**Background**

We are a start-up serving plants that assemble heavy machinery. Their fitters lift 60 kg sub-assemblies from trolleys to racks where cranes can't reach. We need a full-body powered exoskeleton, with legs and arms, whose first units can go to trial users within a year. We plan five a year.

**Goals**

- Lift and carry 60 kg, 30 kg on each arm, with the weight going to the floor and not through the wearer.
- Take loads at a height of 1,100 mm and set them down at 1,400 mm.
- Step up 120 mm with the full load. On one foot, stay within 3 degrees of level.
- Follow a walking knee at 250 deg/s and a hip at 150 deg/s.

**Constraints**

- Loads have handles 30 mm thick, or eyes 80 mm across outside, 50 mm inside and 25 mm thick. The two pick-up points are 1,050 mm apart.
- Wearers: hip to knee 450 to 490 mm, knee height 510 to 530 mm in work shoes, waist 800 to 950 mm, thigh girth 420 to 520 mm, shoes up to 310 x 115 mm.
- Mass 70 kg, without any equipment that stays on the floor.
- A tether is acceptable. Each trial bay offers 24 V DC at 80 W for controls, three-phase power, and oil at 210 bar and 20 l/min. A hoist holds the empty suit.
- If supply fails or a line is cut, the load must stay up. A helper must then be able to lower it without power. No single electrical fault may defeat a stop.
- Indoor, dry use.
- Cost aim: 120,000 euros a suit, with at most 15,000 euros of tooling in all.

The maker is a small robotics firm with a general machine shop. It has regular suppliers for castings, mouldings, sheet metal, welding, gears, printed parts, heat treatment, coatings, sewn goods, electronics and fluid power.

## Design

**What the load asks of each joint**

One arm carries 30 kg, or 294 N. With the arm almost straight, the load is 622 mm from the shoulder, which asks 183 N m when level. The elbow carries it at 402 mm, so 118 N m. Arm weight adds roughly 20 N m at the shoulder.

For the legs I take an 80 kg suit plus the load, 1,373 N in all. On a 120 mm step, with the longest leg setting, the bent knee stands 231 mm ahead of the line from hip to ankle. One knee then needs 1,373 x 0.231 = 317 N m.

**Oil or electric motors**

A knee that gives 340 N m and turns at 250 deg/s needs a drive of about 1.5 kW. A geared motor of that torque would weigh some 5 kg, and eight would use over half the 70 kg. A 20 mm cylinder with its valve weighs about 1.4 kg, and the bay already has the oil. I choose hydraulics, with the pump on the floor.

Power goes only where the load needs it: hip and knee flexion, shoulder, arm swing and elbow, ten drives in all. Each leg has seven axes and each arm four. The other axes are free or sprung, since more drives would cost mass and money.

**Legs outside the wearer's own**

With the toes straight ahead, the legs stand 260 mm either side of the middle, so the load runs from arms to back frame, pelvis, legs and foot plates. The price is a sideways moment on one foot. The loaded suit's centre lies 260 mm inboard of the standing leg: 1,373 N x 0.26 m = 357 N m.

A powered abduction joint could hold that, but a polyurethane spring under the hip does it without a valve. At 2.2 degrees it is squeezed 2.97 mm, 72 mm from the axis: 1,700 N/mm x 2.97 mm x 0.072 m = 363 N m. It lifts off when the leg spreads.

**One lever for eight cylinders**

Every cylinder works on a 58 mm lever, with its far pin about 290 mm from the joint. Torque is least near the ends of travel. After 10% losses:

- The hip gives 171 N m at its weakest and 252 N m upright.
- The knee gives 179 N m straight and 344 N m near the step's 60 degrees.
- The elbow gives at least 176 N m.

The shoulder cylinders stand upright in the back and pull to raise the arm. At 110 degrees the load needs 166 N m. A 20 mm bore with its 12 mm rod would pull 4.2 kN on a 29.7 mm arm, only 125 N m. A 25 mm bore pulls 7.9 kN and gives 212 N m after losses.

The arm swing can't take such a cylinder, because the upper arm is only 225 mm long. A bought vane actuator behind the shoulder turns it through 60 degrees and is rated at 216 N m. The load asks at most 294 N x 0.54 m = 160 N m.

**Barrels and rods**

Barrels are 7075 aluminium, milled from solid, with honed and hard-anodised bores. Steel would add over 6 kg across the eight. The thinnest wall round a cylinder bore is 3.5 mm, on the shoulder barrel: at the 250 bar relief pressure, 25 MPa x 12.5 / 3.5 = 89 MPa. Rods are chromed 42CrMo4. Even if the 12 mm rod ran the full 338 mm between pins, it would buckle at 18 kN, against a push of 6.6 kN. Pistons and glands are turned phosphor bronze.

**Pivots that take cylinder force and side load**

Each driven pivot has two 25 x 47 x 12 roller bearings. At the hip they stand 82 mm apart between their middles; cylinder and weight put about 4 kN on each, and the one-foot moment adds 4.4 kN. That makes 8.4 kN against a static rating of 13 kN.

The shoulder shaft must pass 460 N m into aluminium. A standard key 30 mm long would press on its hub at over 350 MPa. A 23-tooth spline of that length, less the groove for its set screw, sees about 37 MPa if all teeth share and under 50 MPa if three in four do, so these hubs are broached and the shafts hobbed, hardened and ground. Free pivots use hardened pins in bronze bushes, PTFE-lined at the hips.

**A back that carries the moment**

With both arms out, the load hangs 594 mm ahead of the spine: 350 N m. The 12 mm back frame is cut from 7075 plate and pocketed. Behind it a 20 x 32 mm bar stands on edge, dowelled so that both bend as one. Alone, at an 8 mm dowel hole, the bar would see 350,000 / (12 x 32² / 6) = 171 MPa, against a yield of about 500 MPa for 7075. Fatigue at the dowel holes has still to be worked out.

**Making five suits without moulds**

Castings would need patterns for twenty leg links a year, and moulded shells would spend the tooling money several times over. So most structural parts are milled 7075. One leg link serves both thighs and, turned round, both shanks.

The shells are sintered PA12 with 2.5 mm walls, filled and painted. They need no draft or tooling, and their screw bosses are printed in. The harness plate is 3 mm 5052 sheet, and straps are cut webbing.

**Fitting the wearer**

Rows of holes 15 mm apart give five thigh lengths, 440 to 500 mm, and three shank lengths, 420 to 450 mm. A telescopic clamp would adjust more finely, but it could slip under load. The two shortest thighs take a shorter pair of knee hoses, 450 mm long; one such pair for each leg comes with the suit.

**Holding a load by eye or handle**

Each tool has a 44 mm rounded stud and a hook that slides 56 mm aside on a rail. Open, it lets an 80 mm eye onto the stud. Shut, its roll stands 16 mm in front of the stud and keeps the eye or a 30 mm handle in place. A wing knob locks it.

**When the oil stops**

Brakes on ten joints would add mass. Instead, a bought holding block sits under each servo valve, directly on the cylinder or actuator, so a cut hose doesn't release the limb. It shuts both ports when pressure falls and has a screw for lowering by hand. Two force-guided relays in series, one for each channel of the stop button, cut the valves and the pump and open the dump valve.

**Hoses, cables and boards**

Supply passes through a filter, accumulator and drilled manifold in the back, then by one hose pair to each limb. Leads have slack loops at the joints. Ten identical boards each read an encoder and drive a valve; the cylinders' boards also read a load cell. Valves, sensors, bearings, seals and computer are bought.

**Assembly and service**

Cylinders are built on the bench. The spine goes on the frame, then each leg with its pelvis wing, the arms, manifold, boards, back shells, harness, rear covers and belt. The rear covers come off for access to the manifold and the boards in the back. Holes in the shells let a key reach the knee and shoulder lowering screws.

**Check against the brief**

- 60 kg payload: the drives hold it statically on both legs; the structure's strength is to be tested. The ankles pitch freely, so what the wearer must hold to balance an outstretched load has to be worked out. In the arms the shoulder is tightest, about 186 N m of 212 at 110 degrees. With both arms out, the load hangs 412 mm ahead of the hips and asks 243 N m, which one hip alone gives upright, with 252 N m and the back's weight to help, but not with its leg trailing. So the computer must let a leg trail only once the wearer has drawn the load in to 171 N m / 589 N = 0.29 m.
- Heights: met. The load points reach from about 1,010 to 1,600 mm in the drawn leg setting. Other settings shift this by -30 to +60 mm, which still spans 1,100 to 1,400 mm.
- 120 mm step: missed. The knee holds it statically on paper, 317 of 344 N m, but so thin a margin on assumed losses must be measured, and the bore enlarged if it fails. The suit also tips on one foot, as shown next. Balance and moving loads are to be tested.
- Level on one foot: missed when standing still. The hip spring gives only 2.2 degrees, with its creep and the leg's bending still to be added, but the weight then falls about 40 mm beyond the sole's inner edge, and the ankle's roll joint is only lightly sprung. Suit and wearer must lean outward or keep moving; walking is to be tested. Each ankle's roll joint needs a drive of 1,373 N x 0.22 m = 302 N m to lean the leg out over its sole, at a cost in mass and oil. The model has neither this drive nor the tool swivels, lighter arms, current-saving power board, swing brakes, contactor cable and grip bows named below, and its release waits for them all.
- Speed: met on flow. A knee at 250 deg/s takes 4.8 l/min through a 7 l/min valve, and all four leg cylinders at full speed take 15.3 of the 20 l/min. Walking is to be tested.
- Load interfaces: met for eyes and loose handles, missed for fixed ones. There is no wrist yaw, so a load held in both hands needs loose handles or eyes. For fixed handles each tool needs a swivel that lets it tip sideways as well as turn, since the spread arms tilt it.
- Wearer sizes: met, in 15 mm steps, with the hose change above. Shoes stand 16.5 mm up, so knees come at 527 to 547 mm, beside the suit's 520, 535 and 550. The belt takes waists of 750 to 1,000 mm, the cuffs thighs of 400 to 540 mm, and the bindings the 310 x 115 mm shoe.
- Mass: missed. The parts add up to about 80 kg, with the excess in shoulders and arms. These must lose over 10 kg, as new drives and brakes come on top; failing that, will the buyer accept a heavier suit? Above 80 kg the leg sums must be worked again.
- Control power: too close to call. With the dump valve on its full 12 W, as drawn, the suit takes 24 V x 3.3 A = 79 W, and two ankle valves and their boards, at 4.8 + 1.5 W, would take it past 80 W. So the power board, which can't do so yet, must halve the dump valve's current once it has shut, and only then may the servo valves be driven. That would save at least 6 W, just enough for the ankle valves too, and the draw is to be measured.
- Load holding and stop: provided for, to be tested, except that the swings' holding and the single-fault rule are missed. Vane seals can leak, so creep of the swing needs watching. Each swing shaft needs a spring-applied brake, released by oil or a helper's hand. One short in the white supply cable, between live 24 V and the relays' feed to the pump's contactor, would keep valves and pump powered and the dump valve shut. That feed needs its own cable.
- Indoor, dry use: met. The shells are open at the joints and keep out no water.
- Cost: not costed. Printed shells, shared leg links and one type of joint board serve it. Suit and special tools must be priced against 120,000 and 15,000 euros.
- First units within a year: not shown. The changes named here need a dated plan.
- Hoist: met. The M12 lifting eye takes 340 kg, against about 80.

One limit remains: a hand passing the hip would strike it, so the computer must hold the swing out there. 30 degrees isn't enough: with the elbow bent 64 degrees, gloved fingers are 352 mm down the arm and pass 330 + 352 x sin 30° - 140 x cos 30° = 385 mm from the suit's middle, but the hip of a leg turned 20 degrees out reaches 402 mm.

Each forearm also needs a rigid bow round its grip that meets the hip before the fingers do. Actuator and load can press it with (240 + 70) N m / 0.32 m = 970 N. A 12 x 20 mm bar on one foot would then bend about 18 mm at its open end, with only 6 mm to the fingers. So the bow needs a much deeper section or a second foot, and the swing's angle has to be worked out with it, for legs that are turned, spread or lifted.

design.py (build123d, millimetres) builds the pieces and their assembly, and ends with product, the parts list, where each made piece names the folder of its shop programs. Its other words: bodies: what moves as one, the first standing still; joins: how the copies of a body hold; joints: a tree, each at 0 in the pose drawn; flexible: thin and springy; stops: copies that meet at the end of a range; loops: pins that close a linkage; springs: their two ends; cables: drawn only; order: each copy with the way it comes from, and how far; show: about six seconds of the product at work; stands: false if it is held, hung or bolted down; mounted: what a wall, door or bench holds; bends: pressed aside as the other moves; carries: the load of its use; yearly: how many are made in a year; spec: the ratings, loads, sizes and flows of such a product; drives: what moves each axis; tools: tool points with their payload; balances: it walks, flies, swims or balances; tolerances: datums, sizes and fits that matter, by piece. Part 1 of 5:

FILE: design.py
"""Hydraulic full-body lifting exoskeleton: two legs of seven axes, two arms of four, eight cylinders and two vane actuators."""

import functools
import math
from collections import defaultdict, namedtuple
from contextlib import contextmanager

from build123d import *


def polar(r, angle):
    return r * math.cos(math.radians(angle)), r * math.sin(math.radians(angle))


# ---------------------------------------------------------------- skeleton (x to the suit's left, y to the rear)
LEG_X, YAW_Y = 260, 190
THIGH, SHANK, ANKLE_Z, ROLL_DROP = 470, 420, 100, 48
SHOULDER_X, SHOULDER_Y, SHOULDER_Z = 330, 210, 1412
UPPER_ARM, FOREARM = 225, 338
RIGHT, LEFT = -1, 1

# Stance, in degrees from straight, hanging limbs.
HIP_YAW, HIP_FLEX, KNEE_FLEX, TOOL_DROOP = 9, 6, 13, 15
ARM_POSE = {RIGHT: (22, 30, 42), LEFT: (27, 31, 52)}  # shoulder, swing, elbow
HIP_Z = ANKLE_Z + SHANK * math.cos(math.radians(KNEE_FLEX - HIP_FLEX)) + THIGH * math.cos(math.radians(HIP_FLEX))

# Ranges, in the same degrees.
YAW_RANGE, ABDUCTION_RANGE, HIP_RANGE, KNEE_RANGE = (-20, 20), (-10, 20), (-20, 100), (0, 110)
ANKLE_YAW_RANGE, PITCH_RANGE, ROLL_RANGE = (-15, 15), (-25, 25), (-15, 15)
SHOULDER_RANGE, SWING_RANGE, ELBOW_RANGE, TOOL_RANGE = (-20, 110), (0, 60), (10, 120), (-TOOL_DROOP, 60 - TOOL_DROOP)

# ---------------------------------------------------------------- cylinder
Size = namedtuple("Size", "bore waist back gland_thread seat gallery out")  # seat: the gland's bore; out: how much further the valve's face stands from the axis
LIMB, SHOULDER = Size(20, 15, 15, 24, 21, -20.5, 0), Size(25, 16, 19, 30, 27, -23.5, 5)  # the shoulder's cylinder pulls, the others push
ROD, CLOSED, SUPPLY_BAR, EFFICIENCY = 12, 236, 210, 0.9  # 106 of stroke
PUSH, PULL = (round(SUPPLY_BAR / 10 * math.pi / 4 * squares, -1) for squares in (LIMB.bore ** 2, SHOULDER.bore ** 2 - ROD ** 2))  # on the lever: 380 and 460 N m
BARREL_HALF, VALVE_PAD = 18, 30
BARREL_FOOT, BORE_FLOOR, BARREL_TOP = 20, 29, 172
EYE_R, EYE_HALF, EYE_SEAT = 13.5, 14, 14
PISTON, ROD_LENGTH, PISTON_STUD, CELL_STUD, NECK_L, NECK_D, ROD_KEY = 14, 136, 13.5, 12, 2.5, 7.8, 5
BOSSES = {"hip": (4.5, 3), "knee": (9, 4), "elbow": (10, 3.4), "shoulder": (4, 0)}  # under and over a piston: they stop its joint at the ends of its range
BOSS_BEVEL = 2.5  # the width of the lower boss's rim, which beds on the drill's cone in the bore's floor
GLAND_PITCH, GLAND_THREAD, GLAND_REACH, GLAND_RING = 1.5, 9, 23, -16.6
SEAL_CORD, SEAL_GROOVE, SEAL_DEPTH = 2, 2.8, 1.65  # the gland's fixed O-ring
# Grooves of the sliding rings: lower edge, width and depth. ISO 7425-1 and ISO 10766 on the piston, ISO 7425-2 and a wiper's in the gland
Groove = namedtuple("Groove", "z w deep")
PISTON_SEAL, GUIDE_BAND, ROD_SEAL, WIPER = Groove(7.3, 2.2, 2.5), Groove(3, 2.5, 1.55), Groove(-6.2, 2.2, 2.5), Groove(0.3, 3.7, 2.4)
PISTON_GAP, SQUEEZE = 0.2, 0.35
STUD_SEAT, STUD_MOUTH = NECK_D + 2.4, NECK_D + 3.1  # the seat squeezes the stud's 1.5 mm ring by a fifth, and its mouth clears the ring
CELL_D, CELL, CELL_GRIP = 19, 22, 9.5
ROD_END = CLOSED - BORE_FLOOR - PISTON - ROD_LENGTH - CELL
VALVE_Z, PORT_R, VALVE_SCREWS, VALVE_PIN = 145, 6.1, (13.1, 11.9), 7.1  # valve face ISO 10372-01-01: P and T lie along x, A and B along z
HOLD_T, VALVE_T, RELEASE_Z = 8, 14, 75  # the holding block's plate, the spool block, and the screw that lowers a limb by hand
GALLERY_D, GALLERY_END, CROSS_D, CROSS_Z = 11.8, 137.5, 4.2, 31
PIPE_D, PIPE_PITCH = 13.16, 1.337  # G1/4
BANJO_Y, BANJO_OUT, BANJO_REACH = -20.5, 8, 36
PIN_D, CLEVIS_GAP, CLEVIS_HALF = 10, 14.1, 27

# Lever pins stand LEVER from their axis; the angles count from straight down.
LEVER = 58
HIP_LEVER, KNEE_LEVER, SHOULDER_LEVER, ELBOW_LEVER = -137, 155, 142, 33
LEG_ANCHOR, ARM_ANCHOR, BACK_ANCHOR = (-62, -283), (48, -286), (35.5, -286)
SHOULDER_CYLINDER_X = 144

# ---------------------------------------------------------------- main pivots: NJ 1005 roller bearings (13 kN static) under screwed caps
SHAFT_D, SEAT_D, BEARING_W, CHEEK, CHEEK_R = 25, 47, 12, 16, 36
SEAT_BORE = SEAT_D - 0.02  # N7
FORK, ELBOW_FORK, KNUCKLE, BOSS_D, END_PLAY = 35, 24, 33, 31, 0.05
CAP_D, CAP_T, CAP_SCREW_R, ENCODER_SCREW_R = 68, 5, 29, 14
CAP_ANGLES, HOOD_ANGLES = (90, 210, 330), (30, 150)
HOLLOW, HOLDER_D, HOLDER_L, MAGNET_SEAT = 17, 15, 7, 2  # an aluminium holder keeps the encoder's magnet off the steel
DOG_D, DOG_L, DOG_R = 4, 3, 9.75  # a set screw's dog point ISO 4028, and how far from the shaft's axis it ends
SPLINE_MODULE, SPLINE_TEETH, SPLINE_ANGLE, SPLINE_BORE, SPLINE_PLAY, SPLINE_NECK, RUN_OUT = 1, 23, 25, 21.2, 0.06, 10.15, 10.5
SHAFT_SPLINE, HUB_SPLINE = (SHAFT_D / 2 - 2.25 * SPLINE_MODULE, SHAFT_D / 2 + 0.1), (SPLINE_BORE / 2 - 0.1, SHAFT_D / 2 + 0.1, SPLINE_PLAY)
JOURNAL_D, SLEEVE_BORE, SLEEVE_L = 20.02, 20, 12.5  # a journal that passes through a splined hub takes a pressed sleeve for its bearing

# ---------------------------------------------------------------- free pivots: steel pins in bronze bushes
BIG_PIN, BIG_SEAT, SMALL_PIN, SMALL_SEAT, FLANGE = 20, 24, 12, 16, 1.5
ABDUCTION_PIN, ABDUCTION_SOCKET, LINED_WALL, LINED_L = 25, 40, 1.5, 15  # the hips turn in PTFE-lined bushes ISO 3547
EDGE_BREAK = 0.3  # on pieces too long to be tumbled
PRESS, PLAY, DOWEL_PRESS, LOCK_GROOVE, HIP_LOCK, ANKLE_LOCK = 0.04, 0.05, 0.02, (6.1, 1), 93, 59  # a lock groove lies so far under its pin's head
SMALL_TONGUE, SMALL_FORK, SMALL_OUT = 22.5, 24.1, 35
# A stop is a hardened pin that travels in a groove: its diameter and length, how far it stands from the axis, and the groove's depth
Stop = namedtuple("Stop", "d length r deep")
YAW_STOP, ABDUCTION_STOP, TWIST_STOP = Stop(8, 26, 21, 5), Stop(12, 26, 26, 8), Stop(8, 20, 24, 5)  # for 90, 300 and 60 N m
PITCH_STOP, SMALL_STOP = Stop(10, 22, 21, 6), Stop(8, 18, 16, 6)  # in pairs, for 270 and 140 N m
SPRING_D, SPRING_L, SPRING_R = 10, 24, 24
BUFFER_D, BUFFER_L, BUFFER_PRELOAD, BUFFER_FOOT, BUFFER_ROOM = 12, 26, 1, 2, 15
YAW_BUFFER, ROLL_BUFFER, ROLL_SEAT = 11, 25, 7  # how far the buffers stand from their joint's axis, and their socket's depth at the ankle
STANCE_D, STANCE_X, STANCE_Y, STANCE_R, STANCE_ARM = 50, (-2, 38), 129, 72, 20
STANCE_ROOT, STANCE_SINK = 8.5, 5  # the radius at the roots of its two arms, and how far its screw's head is sunk

# ---------------------------------------------------------------- legs
LINK_HALF, LINK_END, WEB, BAR_HALF = 42, -305, (-20, -10), 10
SLIDER_X, SLIDER_PITCH, SLIDER_SCREWS = 24, 15, (-215, -290)
LINK_SHELL_SCREWS, KNEE_SHELL_SCREWS, ANKLE_SHELL_SCREWS = (-160, -245), (103, 127), (70, 92)
LINK_BOARD_Z = -116
HIP_FLOOR, HIP_BACK, HIP_HALF_H, YOKE_FACE, YOKE_HALF = 64.5, 128.5, 36, -60, 30
HIP_PIN, ANKLE_PIN, CLAMP_Y, ABDUCTION_SEAT, TWIST_SEAT = 100, 68, 98, 17, 14
ABDUCTION_END = HIP_FLOOR - FLANGE - 0.1
WING_HALF, WING_WEB, WING_FORK, WING_H, WING_ROOT = 24, 7, 30, 50, -46
YAW_SEAT = WING_ROOT + YOKE_HALF + BUFFER_L - BUFFER_PRELOAD
WING_WEB_ENDS, WING_WEB_R = (-194, -68), 12  # the web runs out in a radius at each end
WING_BOLTS, WING_DOWELS = [(x, z) for x in (-238, -212) for z in (-14, -44)], [(-225, -6), (-225, -52)]
TONGUE_TOP, ANKLE_HOUSE = 56, 44
ANKLE_PIN_TOP = TONGUE_TOP + ANKLE_HOUSE + 2 * FLANGE + 0.1
SOLE_T, FOOT_T, SHOE_X, SHOE_HALF, SHOE_TOE, SHOE_HEEL = 4, 8, -152, 59, -230, 85  # room for a work shoe of 310 x 115
FOOT_TOP = SOLE_T + FOOT_T - ANKLE_Z
FOOT_BOLTS = [(x, y) for x in (-24, 24) for y in (-50, 50)]
BINDING_SCREWS = [(SHOE_X + x, y) for x in (-44, 44) for y in (-116, 20)]
TOE_SCREWS = [(-22, -112), (22, -112)]
FOOT_OUTLINE = [(46, 66, 16), (46, -140, 30), (-66, -140, 20), (-92, -238, 45), (-212, -238, 45), (-218, -110, 120), (-210, 93, 40), (-96, 93, 30), (-78, 66, 20)]

# ---------------------------------------------------------------- shells: z, inner x, outer x, front y, rear y, outer front bevel
WALL, PANEL_RIM, SEAM = 2.5, 10, 0.4
THIGH_UPPER = [(-90, -65, 54, -80, 37, 14), (-128, -67, 60, -98, 46, 16), (-178, -68, 64, -108, 68, 20), (-244, -71, 65, -112, 92, 34), (-286, -71, 63, -108, 74, 40), (-345, -70, 62, -88, 51, 38)]
THIGH_LOWER = [(-292, -63, 57, -84, 52, 30), (-320, -63, 57, -84, 48, 30), (-346, -63, 57, -70, 44, 30), (-382, -64, 59, -74, 40, 28), (-415, -61, 57, -62, 38, 20), (-447, -58, 55, -48, 36, 12)]
SHANK_UPPER = [(-20, -66, 57, -48, 60, 8), (-70, -70, 63, -57, 102, 8), (-120, -74, 68, -63, 128, 8), (-192, -77, 73, -68, 134, 8), (-235, -75, 74, -63, 132, 8), (-283, -71, 72, -55, 122, 8)]
SHANK_LOWER = [(-255, -64, 63, -44, 116, 8), (-306, -64, 62, -46, 110, 8), (-326, -64, 59, -58, 102, 8), (-355, -62, 57, -55, 84, 8), (-382, -60, 55, -47, 56, 8)]
THIGH_WEDGE, SHANK_WEDGE, FINGER_GAP = 22.5, 47, 25  # behind the fully bent knee, the shells' edges leave room for a finger
VALVE_NOTCH = [(39, -80), (39, -190, 5), (30, -196, 5), (30, -224, 4)]
SHANK_VENTS = (-106, -220)
CUFF_AT, CUFF_TILT, CUFF_W, CUFF_R, WEBBING_T = (-94, 0, -418), 42, 60, 62, 2
BRACKET_HALF, BRACKET_FOOT, BRACKET_TOP, BRACKET_SCREWS = 8, 10, -386, (91, 115)  # the screws' heights above the knee

# ---------------------------------------------------------------- back
FRAME_FRONT, FRAME_BACK = 154, 166
FRAME_OUTLINE = [(60, 925, 8), (60, 1045, 40), (172, 1100, 12), (174, 1456, 8), (50, 1456, 9), (50, 1500, 6)]
HOUSING_IN, HOUSING_BLOCK, HOUSING_OUT = SHOULDER_CYLINDER_X - FORK - CHEEK, 191, 240
HOUSING_BASE, HOUSING_REAR, HOUSING_SEAM = (FRAME_BACK - SHOULDER_Y, -30), 100, (216, 219.5)
HOUSING_BOLTS = [(x, z) for x in (128, 163) for z in (-33, 33)]
GUARD_SCREWS, GUARD_GAP, GUARD_T = [(203, -83), (228, -83)], 45, 8
ANCHOR_Z = SHOULDER_Z + BACK_ANCHOR[1]
ANCHOR_FACE, STRUT_HALF, HOUSING_HALF = FRAME_BACK - SHOULDER_Y - BACK_ANCHOR[0], 10, 44
ANCHOR_BOLTS = {34: (-9, 13), 19: (208, 230)}  # the strut's depth, and the heights of the screws there
SPINE_W, SPINE_DEPTH, SPINE_ENDS, SPINE_SCREWS, SPINE_WAYS = 20, 32, (930, 1324), (957, 1000, 1026, 1134, 1310), (1052, 1222)
SPINE_DOWELS = (940, 976, 1076, 1116)  # they take the shear, so that spine and frame bend as one
NECK_BOLTS, NECK_TOP, NECK_EYE_Y = [(-30, 1480), (30, 1480)], 1500, 204
NECK_HOSES = (27, (196, 214))
MANIFOLD_Z, MANIFOLD_HALF, MANIFOLD_H, MANIFOLD_BACK = 1100, 40, 24, 258
TANK_Y, PRESSURE_Y, INLET_X, OUTLET_X, DUMP_X, DUMP_Z = 212, 240, -14, 0, 21, 7
DUMP_LAND, DUMP_DEPTH, DUMP_RING = 15, 31, 28
MANIFOLD_BOLTS, CLIP_SCREW, CLIP_REACH = [(-31, 16), (31, -16)], (-34, -16), 12
BOARD_SIZE, BOARD_SCREW, BOARD_T, BOARD_LIFT = (34, 72), 31, 1.6, 4
STAND_OFF = 15
POWER_SIZE, POWER_SCREWS = (56, 84), [(x, y) for x in (-23, 23) for y in (-37, 37)]
SHOULDER_BOARD_AT, POWER_AT, IMU_AT, COMPUTER_Z = (74, 1292), (-72, 1192), (72, 1192), 1388
COMPUTER_SCREWS, IMU_SCREWS = [(x, z) for x in (-40, 40) for z in (-50, 50)], [(-14, -14), (14, 14)]
POSTS, POST_L = [(x, z) for x, z in ((-80, 1352), (80, 1352), (-88, 1118), (88, 1118))], 190
UPPER_SHELL_SCREWS, LOWER_SHELL_SCREWS = [(-72, 1436), (72, 1436), (-24, 1312), (24, 1312)], [(-104, 1134), (104, 1134)]
SHELL_FRONT, SHELL_SEAM_Y, SHELL_REAR, SHELL_SEAM_Z, SHELL_FOOT = 112, 235, 372, 1266, 1066
# y, then half the outline: width at the foot, the waist and the chest; brow, peak and neck heights
FRONT_ROWS = [(SHELL_FRONT, 158, 174, 180, 1500, 1546, 1512), (136, 168, 183, 187, 1530, 1588, 1534), (172, 172, 186, 189, 1544, 1606, 1542), (SHELL_SEAM_Y, 172, 186, 189, 1540, 1596, 1540)]
REAR_ROWS = [(SHELL_SEAM_Y + SEAM, *FRONT_ROWS[-1][1:]), (290, 172, 186, 188, 1522, 1566, 1530), (338, 166, 180, 181, 1500, 1536, 1516), (SHELL_REAR, 150, 162, 164, 1478, 1506, 1488)]
NECK_FLOOR, PENDANT_AT, PENDANT_SCREWS = 1505, (-189, 168, 1216), (-30, -4)
PLATE_Y, PLATE_T, PLATE_SCREWS, PLATE_HOLES = 122, 3, (1438, 1097), (1124, 1148)
PLATE_OUTLINE = [(34, 1067, 6), (132, 1078, 14), (106, 1150, 80), (122, 1240, 120), (112, 1420, 60), (80, 1468, 36), (34, 1474, 20)]
STRAP_T, STRAP_R, STRAP_TOP, STRAP_TAIL, STRAP_SPLAY = 4, 19, 1422, 90, 40
STRAP_X, STRAP_W, STRAP_KNEE, STRAP_LEG, STRAP_BOLTS = 56, 78, 1140, 150, (70, 90)
WEBBING_W, CLAMP_BAR, PAD_T = 50, (64, 16, 8), 12
SIDE_BOLT = -26
BUCKLE_BAR, BAR_R = 30, 2  # webbing turns round a bar at each end of a buckle
STRAP_Y = PLATE_Y - 2 * (STRAP_R + STRAP_T)
BELT_Z, BELT_OUT, BELT_DROOP, BELT_SCREWS, GUIDE_SEAT = 956, 18, 18, (-35, 35), 6
BELT_BACK, BELT_SIDE, BELT_TURN, BELT_RADII = 120, 225, 102, (50, 30)
BELT_FRONT = BELT_BACK / 2 + polar(BELT_RADII[0] - BELT_RADII[1], BELT_TURN)[1] + polar(BELT_SIDE, BELT_TURN)[0] - BUCKLE_BAR
BELT_HALF = [(BELT_TURN, BELT_RADII[0], BELT_SIDE), (180 - BELT_TURN, BELT_RADII[1], BELT_FRONT)]
# Webbing: width, thickness, flat middle, then toward +x and toward -x each bend's angle, inner radius and the straight after it
Band = namedtuple("Band", "width t flat ahead behind")
BELT = Band(WEBBING_W, WEBBING_T, BELT_BACK, [*BELT_HALF, (-180, BAR_R, 30)], [*BELT_HALF, (-180, BAR_R, BELT_FRONT), (BELT_TURN - 180, BELT_RADII[1] + WEBBING_T + 2 * BAR_R, 72)])  # for waists of 750 to 1000
CUFF = Band(CUFF_W, WEBBING_T, 40, [(180, CUFF_R - 1, 40), (50, CUFF_R - 4, 4)], [(180, CUFF_R + 0.2, 40), (50, CUFF_R + 3, 4)])  # for thighs of 400 to 540
SIDE_STRAP = Band(WEBBING_W, WEBBING_T, 96, [(180, 8, 114), (-180, 4, 52), (180, BAR_R, 60)], [])  # lets a shoulder loop out from 720 to 950
STRAP_TAB = Band(WEBBING_W, WEBBING_T, 76, [(180, BAR_R, 14), (-180, BAR_R, 14)], [])
KEEPER, RING_T = Band(WEBBING_W, 1, 2.2, *[[(90, 1, 1), (-90, 1, 6)]] * 2), 4
EAR_X, ARCH_R, STRAP_END, RATCHET_BASE = SHOE_HALF + 8, 48, 15, 5.5
ARCH = 2 * (EAR_X - ARCH_R)
INSTEP, HEEL = Band(25, WEBBING_T, ARCH, [(90, ARCH_R, 36)], [(30, ARCH_R, 4)]), Band(30, WEBBING_T, ARCH, *[[(90, ARCH_R, 78)]] * 2)
LADDER = Band(20, WEBBING_T, ARCH, [(15, ARCH_R, 40)], [(90, ARCH_R, INSTEP.ahead[0][2] + RATCHET_BASE + WEBBING_T)])
SHOE_STRAPS = {"Instep strap": (INSTEP, (-44, 40), 28), "Heel strap": (HEEL, (2, 40), -44)}  # screw's y and z, lean

# ---------------------------------------------------------------- arms
BLOCK_FACE, BLOCK_TOP, BLOCK_OUT, VALLEY_Z, VALLEY_X = -77, 104, 52, 72, -46
BLOCK_WAYS = [(11, 38), (-11, 58)]  # y and z of the two oil ways
SHOULDER_SHAFT, WAIST_HALF = (HOUSING_IN + CHEEK - BEARING_W, SHOULDER_X - 26), 10
LEVER_LOCK, BLOCK_LOCK, SWING_LOCK, BLOCK_PILOT, SWING_PILOT = 25, -33, -24, 21, 20  # set screws, and the plain bores before the splines
BLOCK_PORTS = [(VALLEY_X, 50), (35, 58)]  # x and z, where the oil ways are tapped for the swing
# The swing's vane actuator stands behind the clevis
SWING_TORQUE, CASE_R, CASE_L, CASE_FLANGE, CASE_BOLT_R, CASE_PAD, ROTOR_R = 240, 40, 54, 8, 47, (31, -46), 19
CASE_BOLTS, CASE_PORTS = [polar(CASE_BOLT_R, a) for a in range(0, 360, 60)], [(-27, 18), (27, 18)]
SWING_SHAFT = (FORK + BEARING_W + CASE_L - CAP_T, -FORK - BEARING_W)
SHOULDER_SPLINES = [(SHOULDER_SHAFT[0] - outer, SHOULDER_SHAFT[0] - inner) for inner, outer in ((SHOULDER_CYLINDER_X - FORK, SHOULDER_CYLINDER_X - WAIST_HALF), (SHOULDER_CYLINDER_X + WAIST_HALF, SHOULDER_CYLINDER_X + FORK + 1), (SHOULDER_X + BLOCK_FACE + BLOCK_PILOT - 1, SHOULDER_SHAFT[1]))]
SWING_SPLINES = [(front - SWING_SHAFT[0], rear - SWING_SHAFT[0]) for front, rear in ((-FORK, FORK - SWING_PILOT + 1), (FORK + CHEEK + CASE_FLANGE - 1, SWING_SHAFT[0]))]
CLEVIS_R, CLEVIS_ROOT, CLEVIS_END, COVER_T, COVER_EDGE, COVER_SCREW_R = 57, -46, -72, 6, 2, 32
ARM_BOLTS, ARM_SPIGOT = [(x, y) for x in (-19, 19) for y in (-19, 19)], 24
SLEEVE_SCREWS = [(-21.5, 105), (21.5, 105)]
FOREARM_HALF, FOREARM_TOP, FOREARM_BOARD_Z, FOREARM_SCREWS = 22, -24, -160, (-100, -235)
SENSOR_AT, SENSOR_D, SENSOR_T, SENSOR_SCREW_R = (-4, -290), 38, 16, 10
GRIP_X, GRIP_TOP, GRIP_L, GRIP_D = -100, -20, 120, 30
TOOL_BASE, TOOL_RAIL, HOOK_X, HOOK_END, JAW_AT = (-44, -25), (24, 15), (42, 78), (-134, -122), (4, 22)
# Shut, the hook's roll stands 16 before the stud, and keeps an eye on the stud or a handle beside it. Slid out, it passes a handle of 30 or a socket of 80.
HOOK_TRAVEL, HOOK_RECESS, HOOK_LIP, HOOK_ROOT, ROLL_H, KNOB_TURN = 56, 10, 20, 7, 20, 180
RAIL_END = HOOK_X[1] - HOOK_RECESS + HOOK_TRAVEL
TOOL_POINT, LOAD_WIDTH = TOOL_BASE[0] - 20, 1050

# ---------------------------------------------------------------- hoses and cables
MAIN_HOSE, HOSE, SUPPLY_CABLE, BUS, LEAD, COUPLING_HALF, CLAMP_H = 14, 9, 8, 4, 3, 18, 33
CLAMP_WAYS, NECK_CORD, ARM_CABLE_HOLE = [(-10, 16.5), (10, 16.5)], (-36, 196), (200, 318, 1400)
# A swing's hoses, from the block's inner and outer port: the case's port, how far the banjos on block and case lean outward, and how far the hose rises from each.
# The two swings' valves face opposite ways, and each takes its pressure from its case's inner port, so the right pair crosses
Bow = namedtuple("Bow", "port leans rises")
SWING_HOSES = {RIGHT: [Bow(CASE_PORTS[1], (15, -5), (48, 50)), Bow(CASE_PORTS[0], (-60, -15), (42, 42))],
               LEFT: [Bow(CASE_PORTS[0], (15, 15), (44, 76)), Bow(CASE_PORTS[1], (15, 15), (42, 66))]}
# Sockets: on a joint board its edge and y, on the power board x and y
JOINT_SOCKETS = {"encoder": (1, 15), "switch": (1, 0), "bus out": (1, -15), "bus in": (-1, 15), "load cell": (-1, 0), "valve": (-1, -15)}
POWER_SOCKETS = {"computer": (0, 37), "right arm": (18, 28), "left arm": (-18, 28), "stop": (0, 28), "dump valve": (21, -17), "right leg": (18, -26), "left leg": (-18, -26), "supply": (0, -35)}

# ---------------------------------------------------------------- threads and screws
PITCH = {3: 0.5, 4: 0.7, 5: 0.8, 6: 1, 8: 1.25, 10: 1.5, 12: 1.75}
CLEARANCE = {3: 3.4, 4: 4.5, 5: 5.5, 6: 6.6, 8: 9, 10: 11}
HEAD_D = {3: 5.5, 4: 7, 5: 8.5, 6: 10, 8: 13, 10: 16}
WASHERS = {"Washer M4": (4.3, 9, 0.8), "Strap washer": (5.3, 15, 1.2), "Washer M6": (6.4, 12, 1.6), "Stop washer": (8.4, 24, 2), "Keeper washer": (10.5, 30, 2.5)}
LEAD_IN, DRILL_POINT, REAM_STOCK = 0.5, 140, 0.3

X, Y, Z = Vector(1, 0, 0), Vector(0, 1, 0), Vector(0, 0, 1)
CUT, KEEP, SIDES = Mode.SUBTRACT, Mode.INTERSECT, (RIGHT, LEFT)


# ================================================================ sketches
Hub = namedtuple("Hub", "u v r")  # a circle that an outline wraps round


def lever_pin(angle):
    """y and z of a lever's pin."""
    return polar(LEVER, angle - 90)


def outline(nodes):
    """A closed wire through corners (u, v), rounded corners (u, v, r) and hubs."""
    if len(nodes) == 1:
        return Wire.make_circle(nodes[0].r, Plane((nodes[0].u, nodes[0].v, 0)))
    if sum(a[0] * b[1] - a[1] * b[0] for a, b in zip(nodes, nodes[1:] + nodes[:1])) < 0:
        nodes = nodes[::-1]
    lines = []
    for a, b in zip(nodes, nodes[1:] + nodes[:1]):
        ra, rb = (n.r if isinstance(n, Hub) else 0 for n in (a, b))
        span = Vector(b[0] - a[0], b[1] - a[1])
        out = span.normalized().rotate(Axis.Z, -math.degrees(math.acos((ra - rb) / span.length)))
        lines.append([Vector(*a[:2]) + out * ra, Vector(*b[:2]) + out * rb, Z.cross(out)])
    edges = []
    for node, before, after in zip(nodes, lines[-1:] + lines, lines):
        if len(node) == 3:
            if not isinstance(node, Hub):
                back = node[2] * math.tan(math.radians(before[2].get_angle(after[2]) / 2))
                before[1], after[0] = before[1] - before[2] * back, after[0] + after[2] * back
            edges.append((before, after))
        else:
            edges.append(None)
    wire = []
    for corner, (start, end, way) in zip(edges, lines):
        assert (end - start).dot(way) > -1e-6, f"corner radii overlap near {start}"
        wire += [Edge.make_tangent_arc(corner[0][1], corner[0][2], start)] if corner else []
        wire += [Edge.make_line(start, end)] if (end - start).length > 1e-6 else []
    return Wire(wire)


def top_view(z, *nodes):
    """A sketch in x and y that extrudes toward +z."""
    return Face(Plane.XY.offset(z) * outline(list(nodes)))


def side_view(x, *nodes):
    """A sketch in y and z that extrudes toward +x."""
    return Face(Plane.YZ.offset(x) * outline(list(nodes)))


def front_view(y, *nodes):
    """A sketch in x and z that extrudes toward +y."""
    return Face(Plane((0, y, 0), X, Y) * outline([Hub(n.u, -n.v, n.r) if isinstance(n, Hub) else (n[0], -n[1], *n[2:]) for n in nodes]))


def rect(u0, u1, v0, v1, r=0):
    return [(u, v, r)[:3 if r else 2] for u, v in ((u0, v0), (u1, v0), (u1, v1), (u0, v1))]


def both_halves(half):
    """The outline that is symmetric about u = 0."""
    return [*half, *((-n[0], *n[1:]) for n in half[::-1])]


def half_section(*nodes):
    """A sketch in radius and z, to revolve about the z axis."""
    return front_view(0, *nodes)


def stop_groove(plane, stop, first, last):
    """Cuts the groove in which a stop pin travels from angle first to angle last."""
    over = math.degrees(0.2 / stop.r)
    with BuildSketch(plane) as sketch:
        SlotArc(Edge.make_circle(stop.r, start_angle=first + over, end_angle=last - over), stop.d + 0.4)
    extrude(sketch.sketch, -stop.deep, mode=CUT)


def turn(*nodes):
    """Revolves a half section about z, and notes it for the lathe."""
    SECTIONS.append(half_section(*nodes))
    revolve(SECTIONS[-1], Axis.Z)


def disc(at, way, d):
    return Face(Wire.make_circle(d / 2, Plane(at, z_dir=way)))


# ================================================================ holes
Bored = namedtuple("Bored", "kind at way d depth through pitch lead angle", defaults=[45])
NOTED, SECTIONS = [], []


def noted(make):
    """Builds a piece once, and keeps its holes and outside threads as make.holes, and what is turned as make.section."""
    @functools.cache
    @functools.wraps(make)
    def built():
        first, turned_before = len(NOTED), len(SECTIONS)
        part = make()
        built.section = SECTIONS[turned_before] if SECTIONS[turned_before:] else None
        built.holes, NOTED[first:] = NOTED[first:], []
        return part
    return built


def core_of(hole):
    """Diameter and depth of the drill that goes before a tap or reamer."""
    if hole.kind == "tap":
        return round((hole.d - hole.pitch) * 20 + 0.01) / 20, hole.depth + 2.5 * hole.pitch
    return (round(hole.d - REAM_STOCK, 1), hole.depth + 1) if hole.kind == "ream" else (hole.d, hole.depth)


def sink(kind, points, way, d, depth, through=False, pitch=0, lead=0):
    holes = [Bored(kind, Vector(at), way, d, depth, through, pitch, lead) for at in points]
    core, deep = core_of(holes[0])
    wall = [(0, 0), *([(d / 2 + lead, 0), (d / 2, lead)] if lead else [(d / 2, 0)]), (d / 2, depth)]
    point = [(core / 2, depth), (core / 2, deep)][:2 * (core < d)] + [(0, deep + core / 2 / math.tan(math.radians(DRILL_POINT / 2)))]
    tool = Solid.revolve(half_section(*wall, *([(0, depth)] if through or kind == "flat" else point)), 360, Axis.Z)
    add([Plane(hole.at, z_dir=way).location * tool for hole in holes], mode=CUT)
    NOTED.extend(holes)


def drill(points, way, d, depth, through=True):
    sink("drill", points, way, d, depth, through)


def counterbore(points, way, d, depth):
    sink("flat", points, way, d, depth)


def tap(points, way, d, depth, through=False, pitch=None):
    sink("tap", points, way, d, depth, through, pitch or PITCH[d])


def ream(points, way, d, depth, through=True, lead=LEAD_IN):
    sink("ream" if d <= SHAFT_D else "bore", points, way, d, depth, through, lead=lead)


def dowel_hole(points, way, d, depth, through=True):
    """Reamed under size, to grip a hardened pin."""
    ream(points, way, d - DOWEL_PRESS, depth, through, lead=0.3)


def lead_in(points, way, d):
    """The chamfer at the far mouth of a through bore."""
    sink("lead", points, way, d, 2 * LEAD_IN, True, lead=LEAD_IN)


def funnel(at, way, wide, d, angle, straight=0):
    """The cone that eases a seal into a bore, or that a port's O-ring sits in."""
    lead = (wide - d) / 2
    depth = straight + lead / math.tan(math.radians(angle))
    section = half_section((0, 0), (wide / 2, 0), *[(wide / 2, straight)] * bool(straight), (d / 2, depth), (0, depth))
    add(Plane(at, z_dir=way).location * Solid.revolve(section, 360, Axis.Z), mode=CUT)
    NOTED.append(Bored("funnel", Vector(at), way, d, depth, True, 0, lead, angle))


def spline_flanks(root, tip, play=0, count=3):
    """Points on each flank of the involute spline, in turn round the shaft; a tooth lies on +x."""
    pitch_r, pressure = SPLINE_MODULE * SPLINE_TEETH / 2, math.radians(SPLINE_ANGLE)
    involute = lambda angle: math.tan(angle) - angle
    half = lambda r: math.degrees((math.pi * SPLINE_MODULE / 2 + play) / (2 * pitch_r) + involute(pressure) - involute(math.acos(min(1, pitch_r * math.cos(pressure) / r))))
    radii = [root + (tip - root) * k / (count - 1) for k in range(count)]
    return [[polar(r, 360 * tooth / SPLINE_TEETH + s * half(r)) for r in radii[::-s]] for tooth in range(SPLINE_TEETH) for s in SIDES]


def spline(plane, *sizes):
    flanks = spline_flanks(*sizes)
    return Face(plane * Wire([edge for a, b in zip(flanks, flanks[1:] + flanks[:1]) for edge in (Edge.make_three_point_arc(*a), Edge.make_line(a[-1], b[0]))]))


def thread(at, way, d, length, pitch=None):
    """An outside thread, which is drawn plain."""
    NOTED.append(Bored("thread", Vector(at), way, d, length, False, pitch or PITCH[d], 0))


def mirrored(make):
    """The other hand of a piece."""
    part = make()
    flip = lambda v: Vector(-v.X, v.Y, v.Z)
    NOTED.extend(h._replace(at=flip(h.at), way=flip(h.way)) for h in make.holes)
    with BuildPart() as other:
        add(mirror(part, Plane.YZ, mode=Mode.PRIVATE))
    return other.part


def bearing_seats(outer, inner):
    """Two seats in line along x, and the tapped holes of their caps."""
    ream([(outer, 0, 0)], -X, SEAT_BORE, outer - inner)
    lead_in([(inner, 0, 0)], X, SEAT_BORE)
    for x, way in ((outer, -X), (inner, X)):
        tap([(x, *polar(CAP_SCREW_R, a)) for a in CAP_ANGLES], way, 4, 10)


def grooved(r, groove, way=-1):
    """The corners of a groove in a half section, upward along a face at radius r; way: 1 if that is a bore."""
    floor = r + way * groove.deep
    return [(r, groove.z), (floor, groove.z), (floor, groove.z + groove.w), (r, groove.z + groove.w)]


def spring_window(plane):
    """Half the room of a centring spring, which lies along the plane's x."""
    extrude(Face(plane * outline(rect(-SPRING_L / 2, SPRING_L / 2, SPRING_R - 7.3, SPRING_R + 7.3, 2.2))), -(SPRING_D - FLANGE) / 2 - 0.2, mode=CUT)


def stance_gap():
    """Cuts the stance spring's room under a hip, and leaves a radius at the root of the arm beside it."""
    extrude(front_view(0, *rect(*STANCE_X, -STANCE_R - STANCE_D, -HIP_HALF_H, STANCE_ROOT)), YAW_Y, both=True, mode=CUT)


def buffer_seats(points, way, depth):
    """Sockets that hold a buffer's foot, and leave the rest of it room to bulge."""
    counterbore(points, way, BUFFER_ROOM, depth - BUFFER_FOOT)
    counterbore(points, way, BUFFER_D, depth)


# ================================================================ cylinder
def cylinder_barrel(size):
    pad, core = VALVE_PAD + size.out, size.gland_thread - GLAND_PITCH
    with BuildPart() as part:
        extrude(top_view(BARREL_FOOT, *rect(-BARREL_HALF, BARREL_HALF, -pad, size.back)), BARREL_TOP - BARREL_FOOT)
        extrude(side_view(0, Hub(0, 0, EYE_R), *both_halves([(10, BARREL_FOOT, 3.5), (14.4, BARREL_FOOT), (14.4, BARREL_FOOT + 1)])), EYE_HALF, both=True)
        for s in SIDES:
            extrude(side_view(s * size.waist, *rect(-40, 20, BARREL_FOOT, VALVE_Z - 19)), s * 5, mode=CUT)
        ream([(EYE_HALF, 0, 0)], -X, EYE_SEAT, 2 * EYE_HALF)
        # The upper port opens in the gland's seat, which the piston's rings pass without touching; a cone leads into the seat, and another into the bore
        ream([(0, 0, BARREL_TOP)], -Z, size.bore, BARREL_TOP - BORE_FLOOR + 1, through=False, lead=0)
        ream([(0, 0, BARREL_TOP)], -Z, size.seat, GLAND_REACH, through=False, lead=0)
        tap([(0, 0, BARREL_TOP)], -Z, size.gland_thread, GLAND_THREAD, pitch=GLAND_PITCH)
        funnel((0, 0, BARREL_TOP - GLAND_THREAD - 2.5 * GLAND_PITCH), -Z, core, size.seat, 20)
        funnel((0, 0, BARREL_TOP - GLAND_REACH), -Z, size.seat, size.bore, 20, 1)
        # Oil: pressure comes in at +x and leaves at -x. The upper port opens on the rod side; the lower one reaches the piston side by a gallery
        drill([(0, -pad, VALVE_Z + PORT_R)], Y, 3.8, pad - 6, through=False)
        drill([(0, size.gallery, BARREL_FOOT)], Z, GALLERY_D, GALLERY_END - BARREL_FOOT, through=False)
        tap([(0, size.gallery, BARREL_FOOT)], Z, PIPE_D, 10, pitch=PIPE_PITCH)
        drill([(0, -pad, CROSS_Z)], Y, CROSS_D, pad - 6, through=False)
        tap([(0, -pad, CROSS_Z)], Y, 5, 5.5)
        drill([(0, -pad, VALVE_Z - PORT_R)], Y, 3.8, pad + size.gallery, through=False)
        drill([(s * PORT_R, -pad, VALVE_Z) for s in SIDES], Y, 3.8, VALVE_PAD + BANJO_Y, through=False)
        drill([(VALVE_PIN, -pad, VALVE_Z + VALVE_PIN)], Y, 2.5, 2.5, through=False)
        for s in SIDES:
            tap([(s * BARREL_HALF, BANJO_Y - size.out, VALVE_Z)], X * -s, 10, 8.5, pitch=1)
        tap([(i * VALVE_SCREWS[0], -pad, VALVE_Z + k * VALVE_SCREWS[1]) for i in SIDES for k in SIDES], Y, 4, 9.5)
    return part.part


@noted
def make_cylinder_barrel():
    return cylinder_barrel(LIMB)


@noted
def make_shoulder_barrel():
    return cylinder_barrel(SHOULDER)


@noted
def make_piston_rod():
    """z = 0 lies on the piston. The lower neck carries the ring that seals the thread; a hexagon key holds the upper stud, through the load cell too."""
    r, neck, top = (ROD - PLAY) / 2, NECK_D / 2, ROD_LENGTH + CELL_STUD
    with BuildPart() as part:
        turn((0, -PISTON_STUD), (4, -PISTON_STUD), (5, 1 - PISTON_STUD), (5, -NECK_L), (neck, -NECK_L), (neck, 0), (r, 0), (r, ROD_LENGTH - 0.5), (r - 0.5, ROD_LENGTH),
             (neck, ROD_LENGTH), (neck, ROD_LENGTH + NECK_L), (5, ROD_LENGTH + NECK_L), (5, top - 1), (4, top), (0, top))
        thread((0, 0, -PISTON_STUD), Z, 10, PISTON_STUD - NECK_L)
        thread((0, 0, top), -Z, 10, CELL_STUD - NECK_L)
        drill([(0, 0, top)], -Z, ROD_KEY, ROD_KEY + 2, through=False)
        socket(top, ROD_KEY, ROD_KEY)
    return part.part


def sealed_piston(size, under, over):
    """Bosses under and over it shorten the stroke. The slot takes the driver for a slotted nut, and lets the oil under it."""
    r, boss = (size.bore - PISTON_GAP) / 2, 8.5
    grooves = [corner for groove in (GUIDE_BAND, PISTON_SEAL) for corner in grooved(r, groove._replace(deep=groove.deep - PISTON_GAP / 2))]
    tip = under + BOSS_BEVEL / math.tan(math.radians(DRILL_POINT / 2))
    foot = [(0, -tip), (boss - BOSS_BEVEL, -tip), (boss, -under), (boss, 0)]
    head = [*[(boss, PISTON), (boss, PISTON + over)] * bool(over), (0, PISTON + over)]
    with BuildPart() as part:
        turn(*foot, (r - 1, 0), (r, 1), *grooves, (r, PISTON - 0.5), (r - 0.5, PISTON), *head)
        extrude(top_view(-tip, *rect(-size.bore, size.bore, -2, 2)), 3, mode=CUT)
        tap([(0, 0, PISTON + over)], -Z, 10, tip + PISTON + over, through=True)
        counterbore([(0, 0, PISTON + over)], -Z, STUD_SEAT, over + NECK_L)
        if over:
            counterbore([(0, 0, PISTON + over)], -Z, ROD + 0.2, over)
        funnel((0, 0, PISTON), -Z, STUD_MOUTH, STUD_SEAT, 20)  # the ring's lead-in ISO 3601-2, with its edges polished round
    return part.part


@noted
def make_piston():
    return sealed_piston(LIMB, *BOSSES["hip"])


@noted
def make_knee_piston():
    return sealed_piston(LIMB, *BOSSES["knee"])


@noted
def make_elbow_piston():
    return sealed_piston(LIMB, *BOSSES["elbow"])


@noted
def make_shoulder_piston():
    return sealed_piston(SHOULDER, *BOSSES["shoulder"])


def gland(size):
    """z = 0 is the barrel's top; the nose is the piston's stop."""
    land, crest = (size.seat - PLAY) / 2, size.gland_thread / 2
    ring = grooved(land, Groove(GLAND_RING - SEAL_GROOVE / 2, SEAL_GROOVE, SEAL_DEPTH - PLAY / 2))
    inside = [corner for groove in (ROD_SEAL, WIPER) for corner in grooved(ROD / 2, groove, 1)]
    with BuildPart() as part:
        turn((ROD / 2, -GLAND_REACH), (8.5, -GLAND_REACH), (8.5, -19.3), (land - 0.5, -19.3), (land, -18.8), *ring, (land, -8.5), (crest - 1, -8.5), (crest, -7.5), (crest, -2.5),
             (crest - 1.1, -2.5), (crest - 1.1, 0), (crest + 2, 0), (crest + 2, 4.5), (crest + 1.5, 5), (ROD / 2, 5), *inside[::-1])
        thread((0, 0, -8.5), Z, size.gland_thread, 6, GLAND_PITCH)
        drill([(s * 11, 0, 5) for s in SIDES], -Z, 3, 3, through=False)  # for a pin spanner
    return part.part


@noted
def make_gland():
    return gland(LIMB)


@noted
def make_shoulder_gland():
    return gland(SHOULDER)


def headed_pin(d, grip, head_d, head, clip=None, lock=None, bore=0):
    """z = 0 is under the head. clip: diameter and width of an E-clip's groove; lock: where a set screw's tip lies in a groove."""
    r, end = (d - PLAY) / 2, -grip - (3.5 if clip else 0)
    floor, near, width = (clip[0] / 2, -grip - 0.1, clip[1]) if clip else (r - LOCK_GROOVE[1], LOCK_GROOVE[0] / 2 - lock, LOCK_GROOVE[0])
    with BuildPart() as part:
        turn((0, head), (head_d / 2 - 0.5, head), (head_d / 2, head - 0.5), (head_d / 2, 0), (r, 0), (r, near), (floor, near), (floor, near - width), (r, near - width), (r, end + 0.8), (r - 0.8, end), (0, end))
        if bore:
            drill([(0, 0, end)], Z, bore, grip - 10, through=False)
    return part.part


def bush(bore, seat, length, flange_d=None):
    """z = 0 is the mouth of its seat."""
    r, top = (seat + PRESS) / 2, FLANGE if flange_d else 0
    rim = [(flange_d / 2, top), (flange_d / 2, 0), (r, 0)] if flange_d else [(r, 0)]
    with BuildPart() as part:
        turn((bore / 2, top), *rim, (r, 0.5 - length), (r - 0.5, -length), (bore / 2, -length))
    return part.part


@noted
def make_cylinder_pin():
    return headed_pin(PIN_D, 2 * CLEVIS_HALF, 15, 3, (8, 1.05))


@noted
def make_eye_bush():
    return bush(PIN_D, EYE_SEAT, 2 * EYE_HALF)


# ================================================================ pivots
def pivot_shaft(half, locks):
    """Hollow, with the magnet's holder in the end at z = 0. A set screw's dog point enters a cross hole, and clocks it to its link."""
    r, length = SHAFT_D / 2, 2 * half
    with BuildPart() as part:
        turn((0, 0), (r - 0.8, 0), (r, -0.8), (r, 0.8 - length), (r - 0.8, -length), (0, -length))
        counterbore([(0, 0, 0)], -Z, HOLDER_D, HOLDER_L)
        drill([(0, 0, -length)], Z, HOLLOW, length - HOLDER_L - 5, through=False)
        drill([(0, r, x - half) for x in locks], -Y, DOG_D, r - HOLLOW / 2 + 1)
    return part.part


def splined_shaft(profile, splines, run_outs, locks):
    """profile: the turned outline from the magnet's end; run_outs: the lower edges of the necks in which the teeth run out; a set screw's dog point lies in a groove at each of locks."""
    r, length = SHAFT_D / 2, -profile[-1][1]
    grooves = [corner for z in locks for corner in grooved(r, Groove(z - DOG_D / 2 - PLAY, DOG_D + 2 * PLAY, r - DOG_R))[::-1]]
    necks = [corner for z in run_outs for corner in grooved(r, Groove(z, RUN_OUT, r - SPLINE_NECK))[::-1]]
    with BuildPart() as part:
        turn((0, 0), *sorted(profile + grooves + necks, key=lambda corner: -corner[1]), (0, -length))
        for low, high in splines:
            extrude(Face(disc((0, 0, low), Z, SHAFT_D + 2).outer_wire(), [spline(Plane.XY.offset(low), *SHAFT_SPLINE).outer_wire()]), high - low, dir=Z, mode=CUT)
        counterbore([(0, 0, 0)], -Z, HOLDER_D, HOLDER_L)
        for z, way in ((0, -Z), (-length, Z)):
            drill([(0, 0, z)], way, 11, round(length / 2) - 4, through=False)
    return part.part


@noted
def make_main_shaft():
    return pivot_shaft(FORK + BEARING_W, (0, SLIDER_X))


@noted
def make_elbow_shaft():
    return pivot_shaft(ELBOW_FORK + BEARING_W, (0,))


@noted
def make_shoulder_shaft():
    """Splines carry the lever and the shoulder block, at 47 MPa under 460 N m. The load cell enters its waist when the arm is right back."""
    r, small, waist, end = SHAFT_D / 2, JOURNAL_D / 2, SPLINE_NECK, SHOULDER_SHAFT[0] - SHOULDER_SHAFT[1]
    lever = SHOULDER_SHAFT[0] - SHOULDER_CYLINDER_X
    profile = [(small - 0.5, 0), (small, -0.5), (small, -BEARING_W), (r - 0.8, -BEARING_W), (r, -BEARING_W - 0.8), (r, lever + WAIST_HALF), (waist, lever + WAIST_HALF), (waist, lever - WAIST_HALF), (r, lever - WAIST_HALF), (r, end + 0.8), (r - 0.8, end)]
    return splined_shaft(profile, SHOULDER_SPLINES, (SHOULDER_SPLINES[1][0] - RUN_OUT, SHOULDER_SPLINES[2][1]), (lever + LEVER_LOCK, SHOULDER_SHAFT[0] - SHOULDER_X - BLOCK_LOCK))


@noted
def make_swing_shaft():
    """Splined into the actuator's rotor and the shoulder block; the clevis turns on the journals at both sides of the block."""
    r, small, end = SHAFT_D / 2, JOURNAL_D / 2, SWING_SHAFT[1] - SWING_SHAFT[0]
    profile = [(r - 0.8, 0), (r, -0.8), (r, end + BEARING_W + 0.8), (r - 0.8, end + BEARING_W), (small, end + BEARING_W), (small, end + 0.5), (small - 0.5, end)]
    return splined_shaft(profile, SWING_SPLINES, (SWING_SPLINES[0][1], SWING_SPLINES[1][0] - RUN_OUT), (SWING_LOCK - SWING_SHAFT[0],))


@noted
def make_magnet_holder():
    r = (HOLDER_D - PLAY) / 2
    with BuildPart() as part:
        turn((0, 0), (r, 0), (r, 0.5 - HOLDER_L), (r - 0.5, -HOLDER_L), (0, -HOLDER_L))
        counterbore([(0, 0, 0)], -Z, 6.1, MAGNET_SEAT)
    return part.part


@noted
def make_shaft_spacer():
    length = HOUSING_OUT - CHEEK - SHOULDER_CYLINDER_X - FORK
    with BuildPart() as part:
        turn(*rect(SHAFT_D / 2 + 0.1, BOSS_D / 2, -length, 0))
    return part.part


def cap(bore):
    """z = 0 lies on the cheek; the spigot bears on the outer ring alone."""
    spigot, reach = (SEAT_D - PLAY) / 2, CHEEK - BEARING_W
    turn((bore / 2, CAP_T), (CAP_D / 2 - 1, CAP_T), (CAP_D / 2, CAP_T - 1), (CAP_D / 2, 0), (spigot, 0), (spigot, 0.5 - reach), (spigot - 0.5, -reach), (20, -reach), (20, -2), (bore / 2, -2))
    drill([(*polar(CAP_SCREW_R, a), CAP_T) for a in CAP_ANGLES], -Z, CLEARANCE[4], CAP_T)


@noted
def make_bearing_cap():
    with BuildPart() as part:
        cap(14)
        tap([(s * ENCODER_SCREW_R, 0, CAP_T) for s in SIDES], -Z, 3, CAP_T + 2, through=True)
        tap([(*polar(CAP_SCREW_R, a), CAP_T) for a in HOOD_ANGLES], -Z, 4, CAP_T, through=True)
    return part.part


@noted
def make_ring_cap():
    with BuildPart() as part:
        cap(SHAFT_D + 1)
    return part.part


@noted
def make_hip_pin():
    return headed_pin(BIG_PIN, HIP_PIN, 27, 4, lock=HIP_LOCK, bore=11)

@noted
def make_abduction_pin():
    """Pressed into the yoke, where a set screw lies in its groove; a washer on the end at z = 0 keeps the hip block on."""
    r, run, length = (ABDUCTION_PIN + PRESS) / 2, (ABDUCTION_PIN - PLAY) / 2, YAW_Y + YOKE_FACE + ABDUCTION_SOCKET - ABDUCTION_END
    mouth, groove = ABDUCTION_SOCKET - length, Groove((ABDUCTION_SOCKET - LOCK_GROOVE[0]) / 2 - length, *LOCK_GROOVE)
    with BuildPart() as part:
        turn((0, -length), (r - 0.8, -length), (r, 0.8 - length), *grooved(r, groove), (r, -0.8), (r - 0.8, 0), (0, 0))
        revolve(half_section(*rect(run, r + 1, mouth, 0)), Axis.Z, mode=CUT)
        tap([(0, 0, 0)], -Z, 10, 17)
        drill([(0, 0, -length)], Z, 15, length - 28, through=False)
    return part.part


@noted
def make_ankle_pin():
    return headed_pin(BIG_PIN, ANKLE_PIN, 27, 4, lock=ANKLE_LOCK)


@noted
def make_pivot_pin():
    return headed_pin(SMALL_PIN, 2 * SMALL_OUT, 18, 3, (9, 1.15))


@noted
def make_big_bush():
    return bush(BIG_PIN, BIG_SEAT, 16, 27.5)


@noted
def make_small_bush():
    return bush(SMALL_PIN, SMALL_SEAT, 12, 21)


@noted
def make_centring_spring():
    with BuildPart() as part:
        turn(*rect(SPRING_D / 2 - 1.3, SPRING_D / 2, 0, SPRING_L))
    return part.part


def knuckle(half=KNUCKLE, fork=FORK, bore=SHAFT_D):
    """Bosses that bear on the inner rings, and the shaft's bore."""
    for s in SIDES:
        extrude(disc((s * half, 0, 0), X * s, BOSS_D), fork - END_PLAY - half)
    ream([(fork - END_PLAY, 0, 0)], -X, bore, 2 * (fork - END_PLAY))


def clevis_eye(y, z, toward=None):
    """The cylinder pin's hole; toward: the way that the room for its head and clip opens."""
    if toward:
        for s in SIDES:
            extrude(side_view(s * CLEVIS_HALF, Hub(y, z, 16), Hub(y + toward[0], z + toward[1], 16)), s * 20, mode=CUT)
    ream([(CLEVIS_HALF, y, z)], -X, PIN_D, 2 * CLEVIS_HALF)


def board_bosses(y, way, x, z, screws=((0, -BOARD_SCREW), (0, BOARD_SCREW))):
    """Bosses that stand from a floor at y, with tapped holes."""
    for u, v in screws:
        extrude(disc((x + u, y, z + v), way, 6), BOARD_LIFT)
    tap([(x + u, y + way.Y * BOARD_LIFT, z + v) for u, v in screws], -way, 3, 7.5)


# ================================================================ legs
@noted
def make_leg_link():
    """The fork of a thigh, with its cylinder in front; turned round, that of a shank."""
    y, z = LEG_ANCHOR
    with BuildPart() as part:
        extrude(side_view(0, Hub(0, 0, CHEEK_R), (-26, -75, 60), (-26, z + 15, 11), Hub(y, z, 15), (-30, LINK_END, 8), (20, LINK_END, 6), (20, -75, 60)), LINK_HALF, both=True)
        extrude(side_view(0, Hub(0, 0, CHEEK_R)), FORK + CHEEK, both=True)
        extrude(front_view(0, *rect(-FORK, FORK, -76, 60, 11)), 90, both=True, mode=CUT)
        extrude(front_view(WEB[0], *both_halves([(FORK, -40), (FORK, -256, 11), (CLEVIS_GAP, -256, 3), (CLEVIS_GAP, -320)])), -70, mode=CUT)
        extrude(front_view(WEB[1], *both_halves([(FORK, -40), (FORK, -152, 30), (KNUCKLE + PLAY, -168, 30), (KNUCKLE + PLAY, -320)])), 60, mode=CUT)
        extrude(front_view(0, Hub(0, -178, 11), Hub(0, -235, 11)), -30, mode=CUT)
        extrude(front_view(0, *rect(-20, 20, LINK_BOARD_Z - 22, LINK_BOARD_Z + 22, 11)), -30, mode=CUT)
        for upper, lower in ((-88, -132), (-182, -222)):
            extrude(side_view(0, Hub(4, upper, 7), Hub(4, lower, 7)), 60, both=True, mode=CUT)
        for s in SIDES:
            extrude(side_view(s * CLEVIS_HALF, *rect(-90, -42, -320, -240)), s * 30, mode=CUT)
            tap([(s * LINK_HALF, 0, at) for at in LINK_SHELL_SCREWS], X * -s, 4, LINK_HALF - KNUCKLE, through=True)
        bearing_seats(FORK + CHEEK, -FORK - CHEEK)
        clevis_eye(y, z)
        tap([(s * SLIDER_X, WEB[1], SLIDER_SCREWS[0]) for s in SIDES], -Y, 6, WEB[1] - WEB[0], through=True)
        tap([(s * SLIDER_X, WEB[1], SLIDER_SCREWS[1]) for s in SIDES], -Y, 6, 13)
        board_bosses(WEB[1], Y, 0, LINK_BOARD_Z)
    return part.part


def slider_rows(length, lowest):
    """Rows of holes in the prongs set a link's length, in steps of SLIDER_PITCH."""
    first = length + SLIDER_SCREWS[1] + lowest * SLIDER_PITCH
    rows = range(first, length + SLIDER_SCREWS[0] + 2 * SLIDER_PITCH + 1, SLIDER_PITCH)
    drill([(s * SLIDER_X, BAR_HALF, z) for s in SIDES for z in rows], -Y, CLEARANCE[6], 2 * BAR_HALF)


@noted
def make_knee_slider():
    y, z = lever_pin(KNEE_LEVER)
    top = THIGH + SLIDER_SCREWS[0] + 40
    with BuildPart() as part:
        extrude(side_view(0, Hub(0, 0, 32), Hub(y, z, 14), (BAR_HALF, 92, 30), (BAR_HALF, top, 4), (-BAR_HALF, top, 4), (-BAR_HALF, 80, 60)), KNUCKLE, both=True)
        extrude(front_view(0, *rect(-CLEVIS_GAP, CLEVIS_GAP, 30, top + 20, 7)), 60, both=True, mode=CUT)
        extrude(front_view(15.5, *rect(-CLEVIS_GAP, CLEVIS_GAP, -50, 60)), 40, mode=CUT)
        extrude(front_view(0, *rect(-BOARD_SIZE[0] / 2 - 1, BOARD_SIZE[0] / 2 + 1, top - 12, top + 20, 3.5)), 60, both=True, mode=CUT)  # the board passes at the shortest setting
        knuckle()
        clevis_eye(y, z, (30, 0))
        slider_rows(THIGH, -2)
        drill([(KNUCKLE, *polar(22.5, a)) for a in (140, 220, 260, 300, 340)], -X, 11, 2 * KNUCKLE)  # between the cheeks
        tap([(0, -32, 0)], Y, 6, 22, through=True)
        for s in SIDES:
            tap([(s * KNUCKLE, 0, at) for at in KNEE_SHELL_SCREWS], X * -s, 4, 10)
            tap([(s * KNUCKLE, 0, at) for at in BRACKET_SCREWS], X * -s, 6, 12)
    return part.part


@noted
def make_hip_block():
    y, z = lever_pin(HIP_LEVER)
    with BuildPart() as part:
        extrude(side_view(0, Hub(0, 0, 27), (60, -HIP_HALF_H, 30), (HIP_BACK, -HIP_HALF_H), (HIP_BACK, HIP_HALF_H, 3), (-12, HIP_HALF_H, 11), Hub(y, z, 14)), KNUCKLE, both=True)
        extrude(top_view(0, *both_halves([(CLEVIS_GAP, -70), (CLEVIS_GAP, 30, 1), (24, 30, 7), (24, HIP_FLOOR, 6.5)])), 70, both=True, mode=CUT)
        knuckle()
        clevis_eye(y, z, (-20, 20))
        for s, foot in ((-1, -26), (1, -4)):
            extrude(side_view(s * KNUCKLE, *rect(HIP_FLOOR + 8, HIP_BACK - 10, foot, 26, 7)), -s * 14, mode=CUT)
        extrude(top_view(-HIP_HALF_H, *rect(-14, 14, HIP_FLOOR + LINED_L, HIP_BACK - LINED_L, 8.5)), 19, mode=CUT)
        # An arm on the outer side carries the stance spring
        near, far, high, low = STANCE_Y - STANCE_D / 2, STANCE_Y + STANCE_D / 2, STANCE_D / 2 - STANCE_R - 1, -16 - STANCE_R
        extrude(side_view(STANCE_X[1] - STANCE_ROOT, (80, -10, 7), (HIP_BACK, -10), (HIP_BACK, high, 4.5), (far, high, 20), (far, low, 8), (near, low, 12), (80, -44, 20)), STANCE_ROOT + STANCE_ARM)
        stance_gap()
        screw = [(STANCE_X[1] + STANCE_ARM, STANCE_Y, -STANCE_R)]
        drill(screw, -X, CLEARANCE[8], STANCE_ARM)
        counterbore(screw, -X, HEAD_D[8] + 2, STANCE_SINK)
        rear = Plane((0, HIP_BACK, 0), -X, Y)
        spring_window(rear)
        stop_groove(rear, ABDUCTION_STOP, 270 + ABDUCTION_RANGE[0], 270 + ABDUCTION_RANGE[1])
        ream([(0, HIP_BACK, 0)], -Y, ABDUCTION_PIN + 2 * LINED_WALL, HIP_BACK - HIP_FLOOR)
        tap([(SLIDER_X, 0, HIP_HALF_H)], -Z, 6, 26, through=True)
        tap([(0, CLAMP_Y, HIP_HALF_H)], -Z, 6, 14)
    return part.part
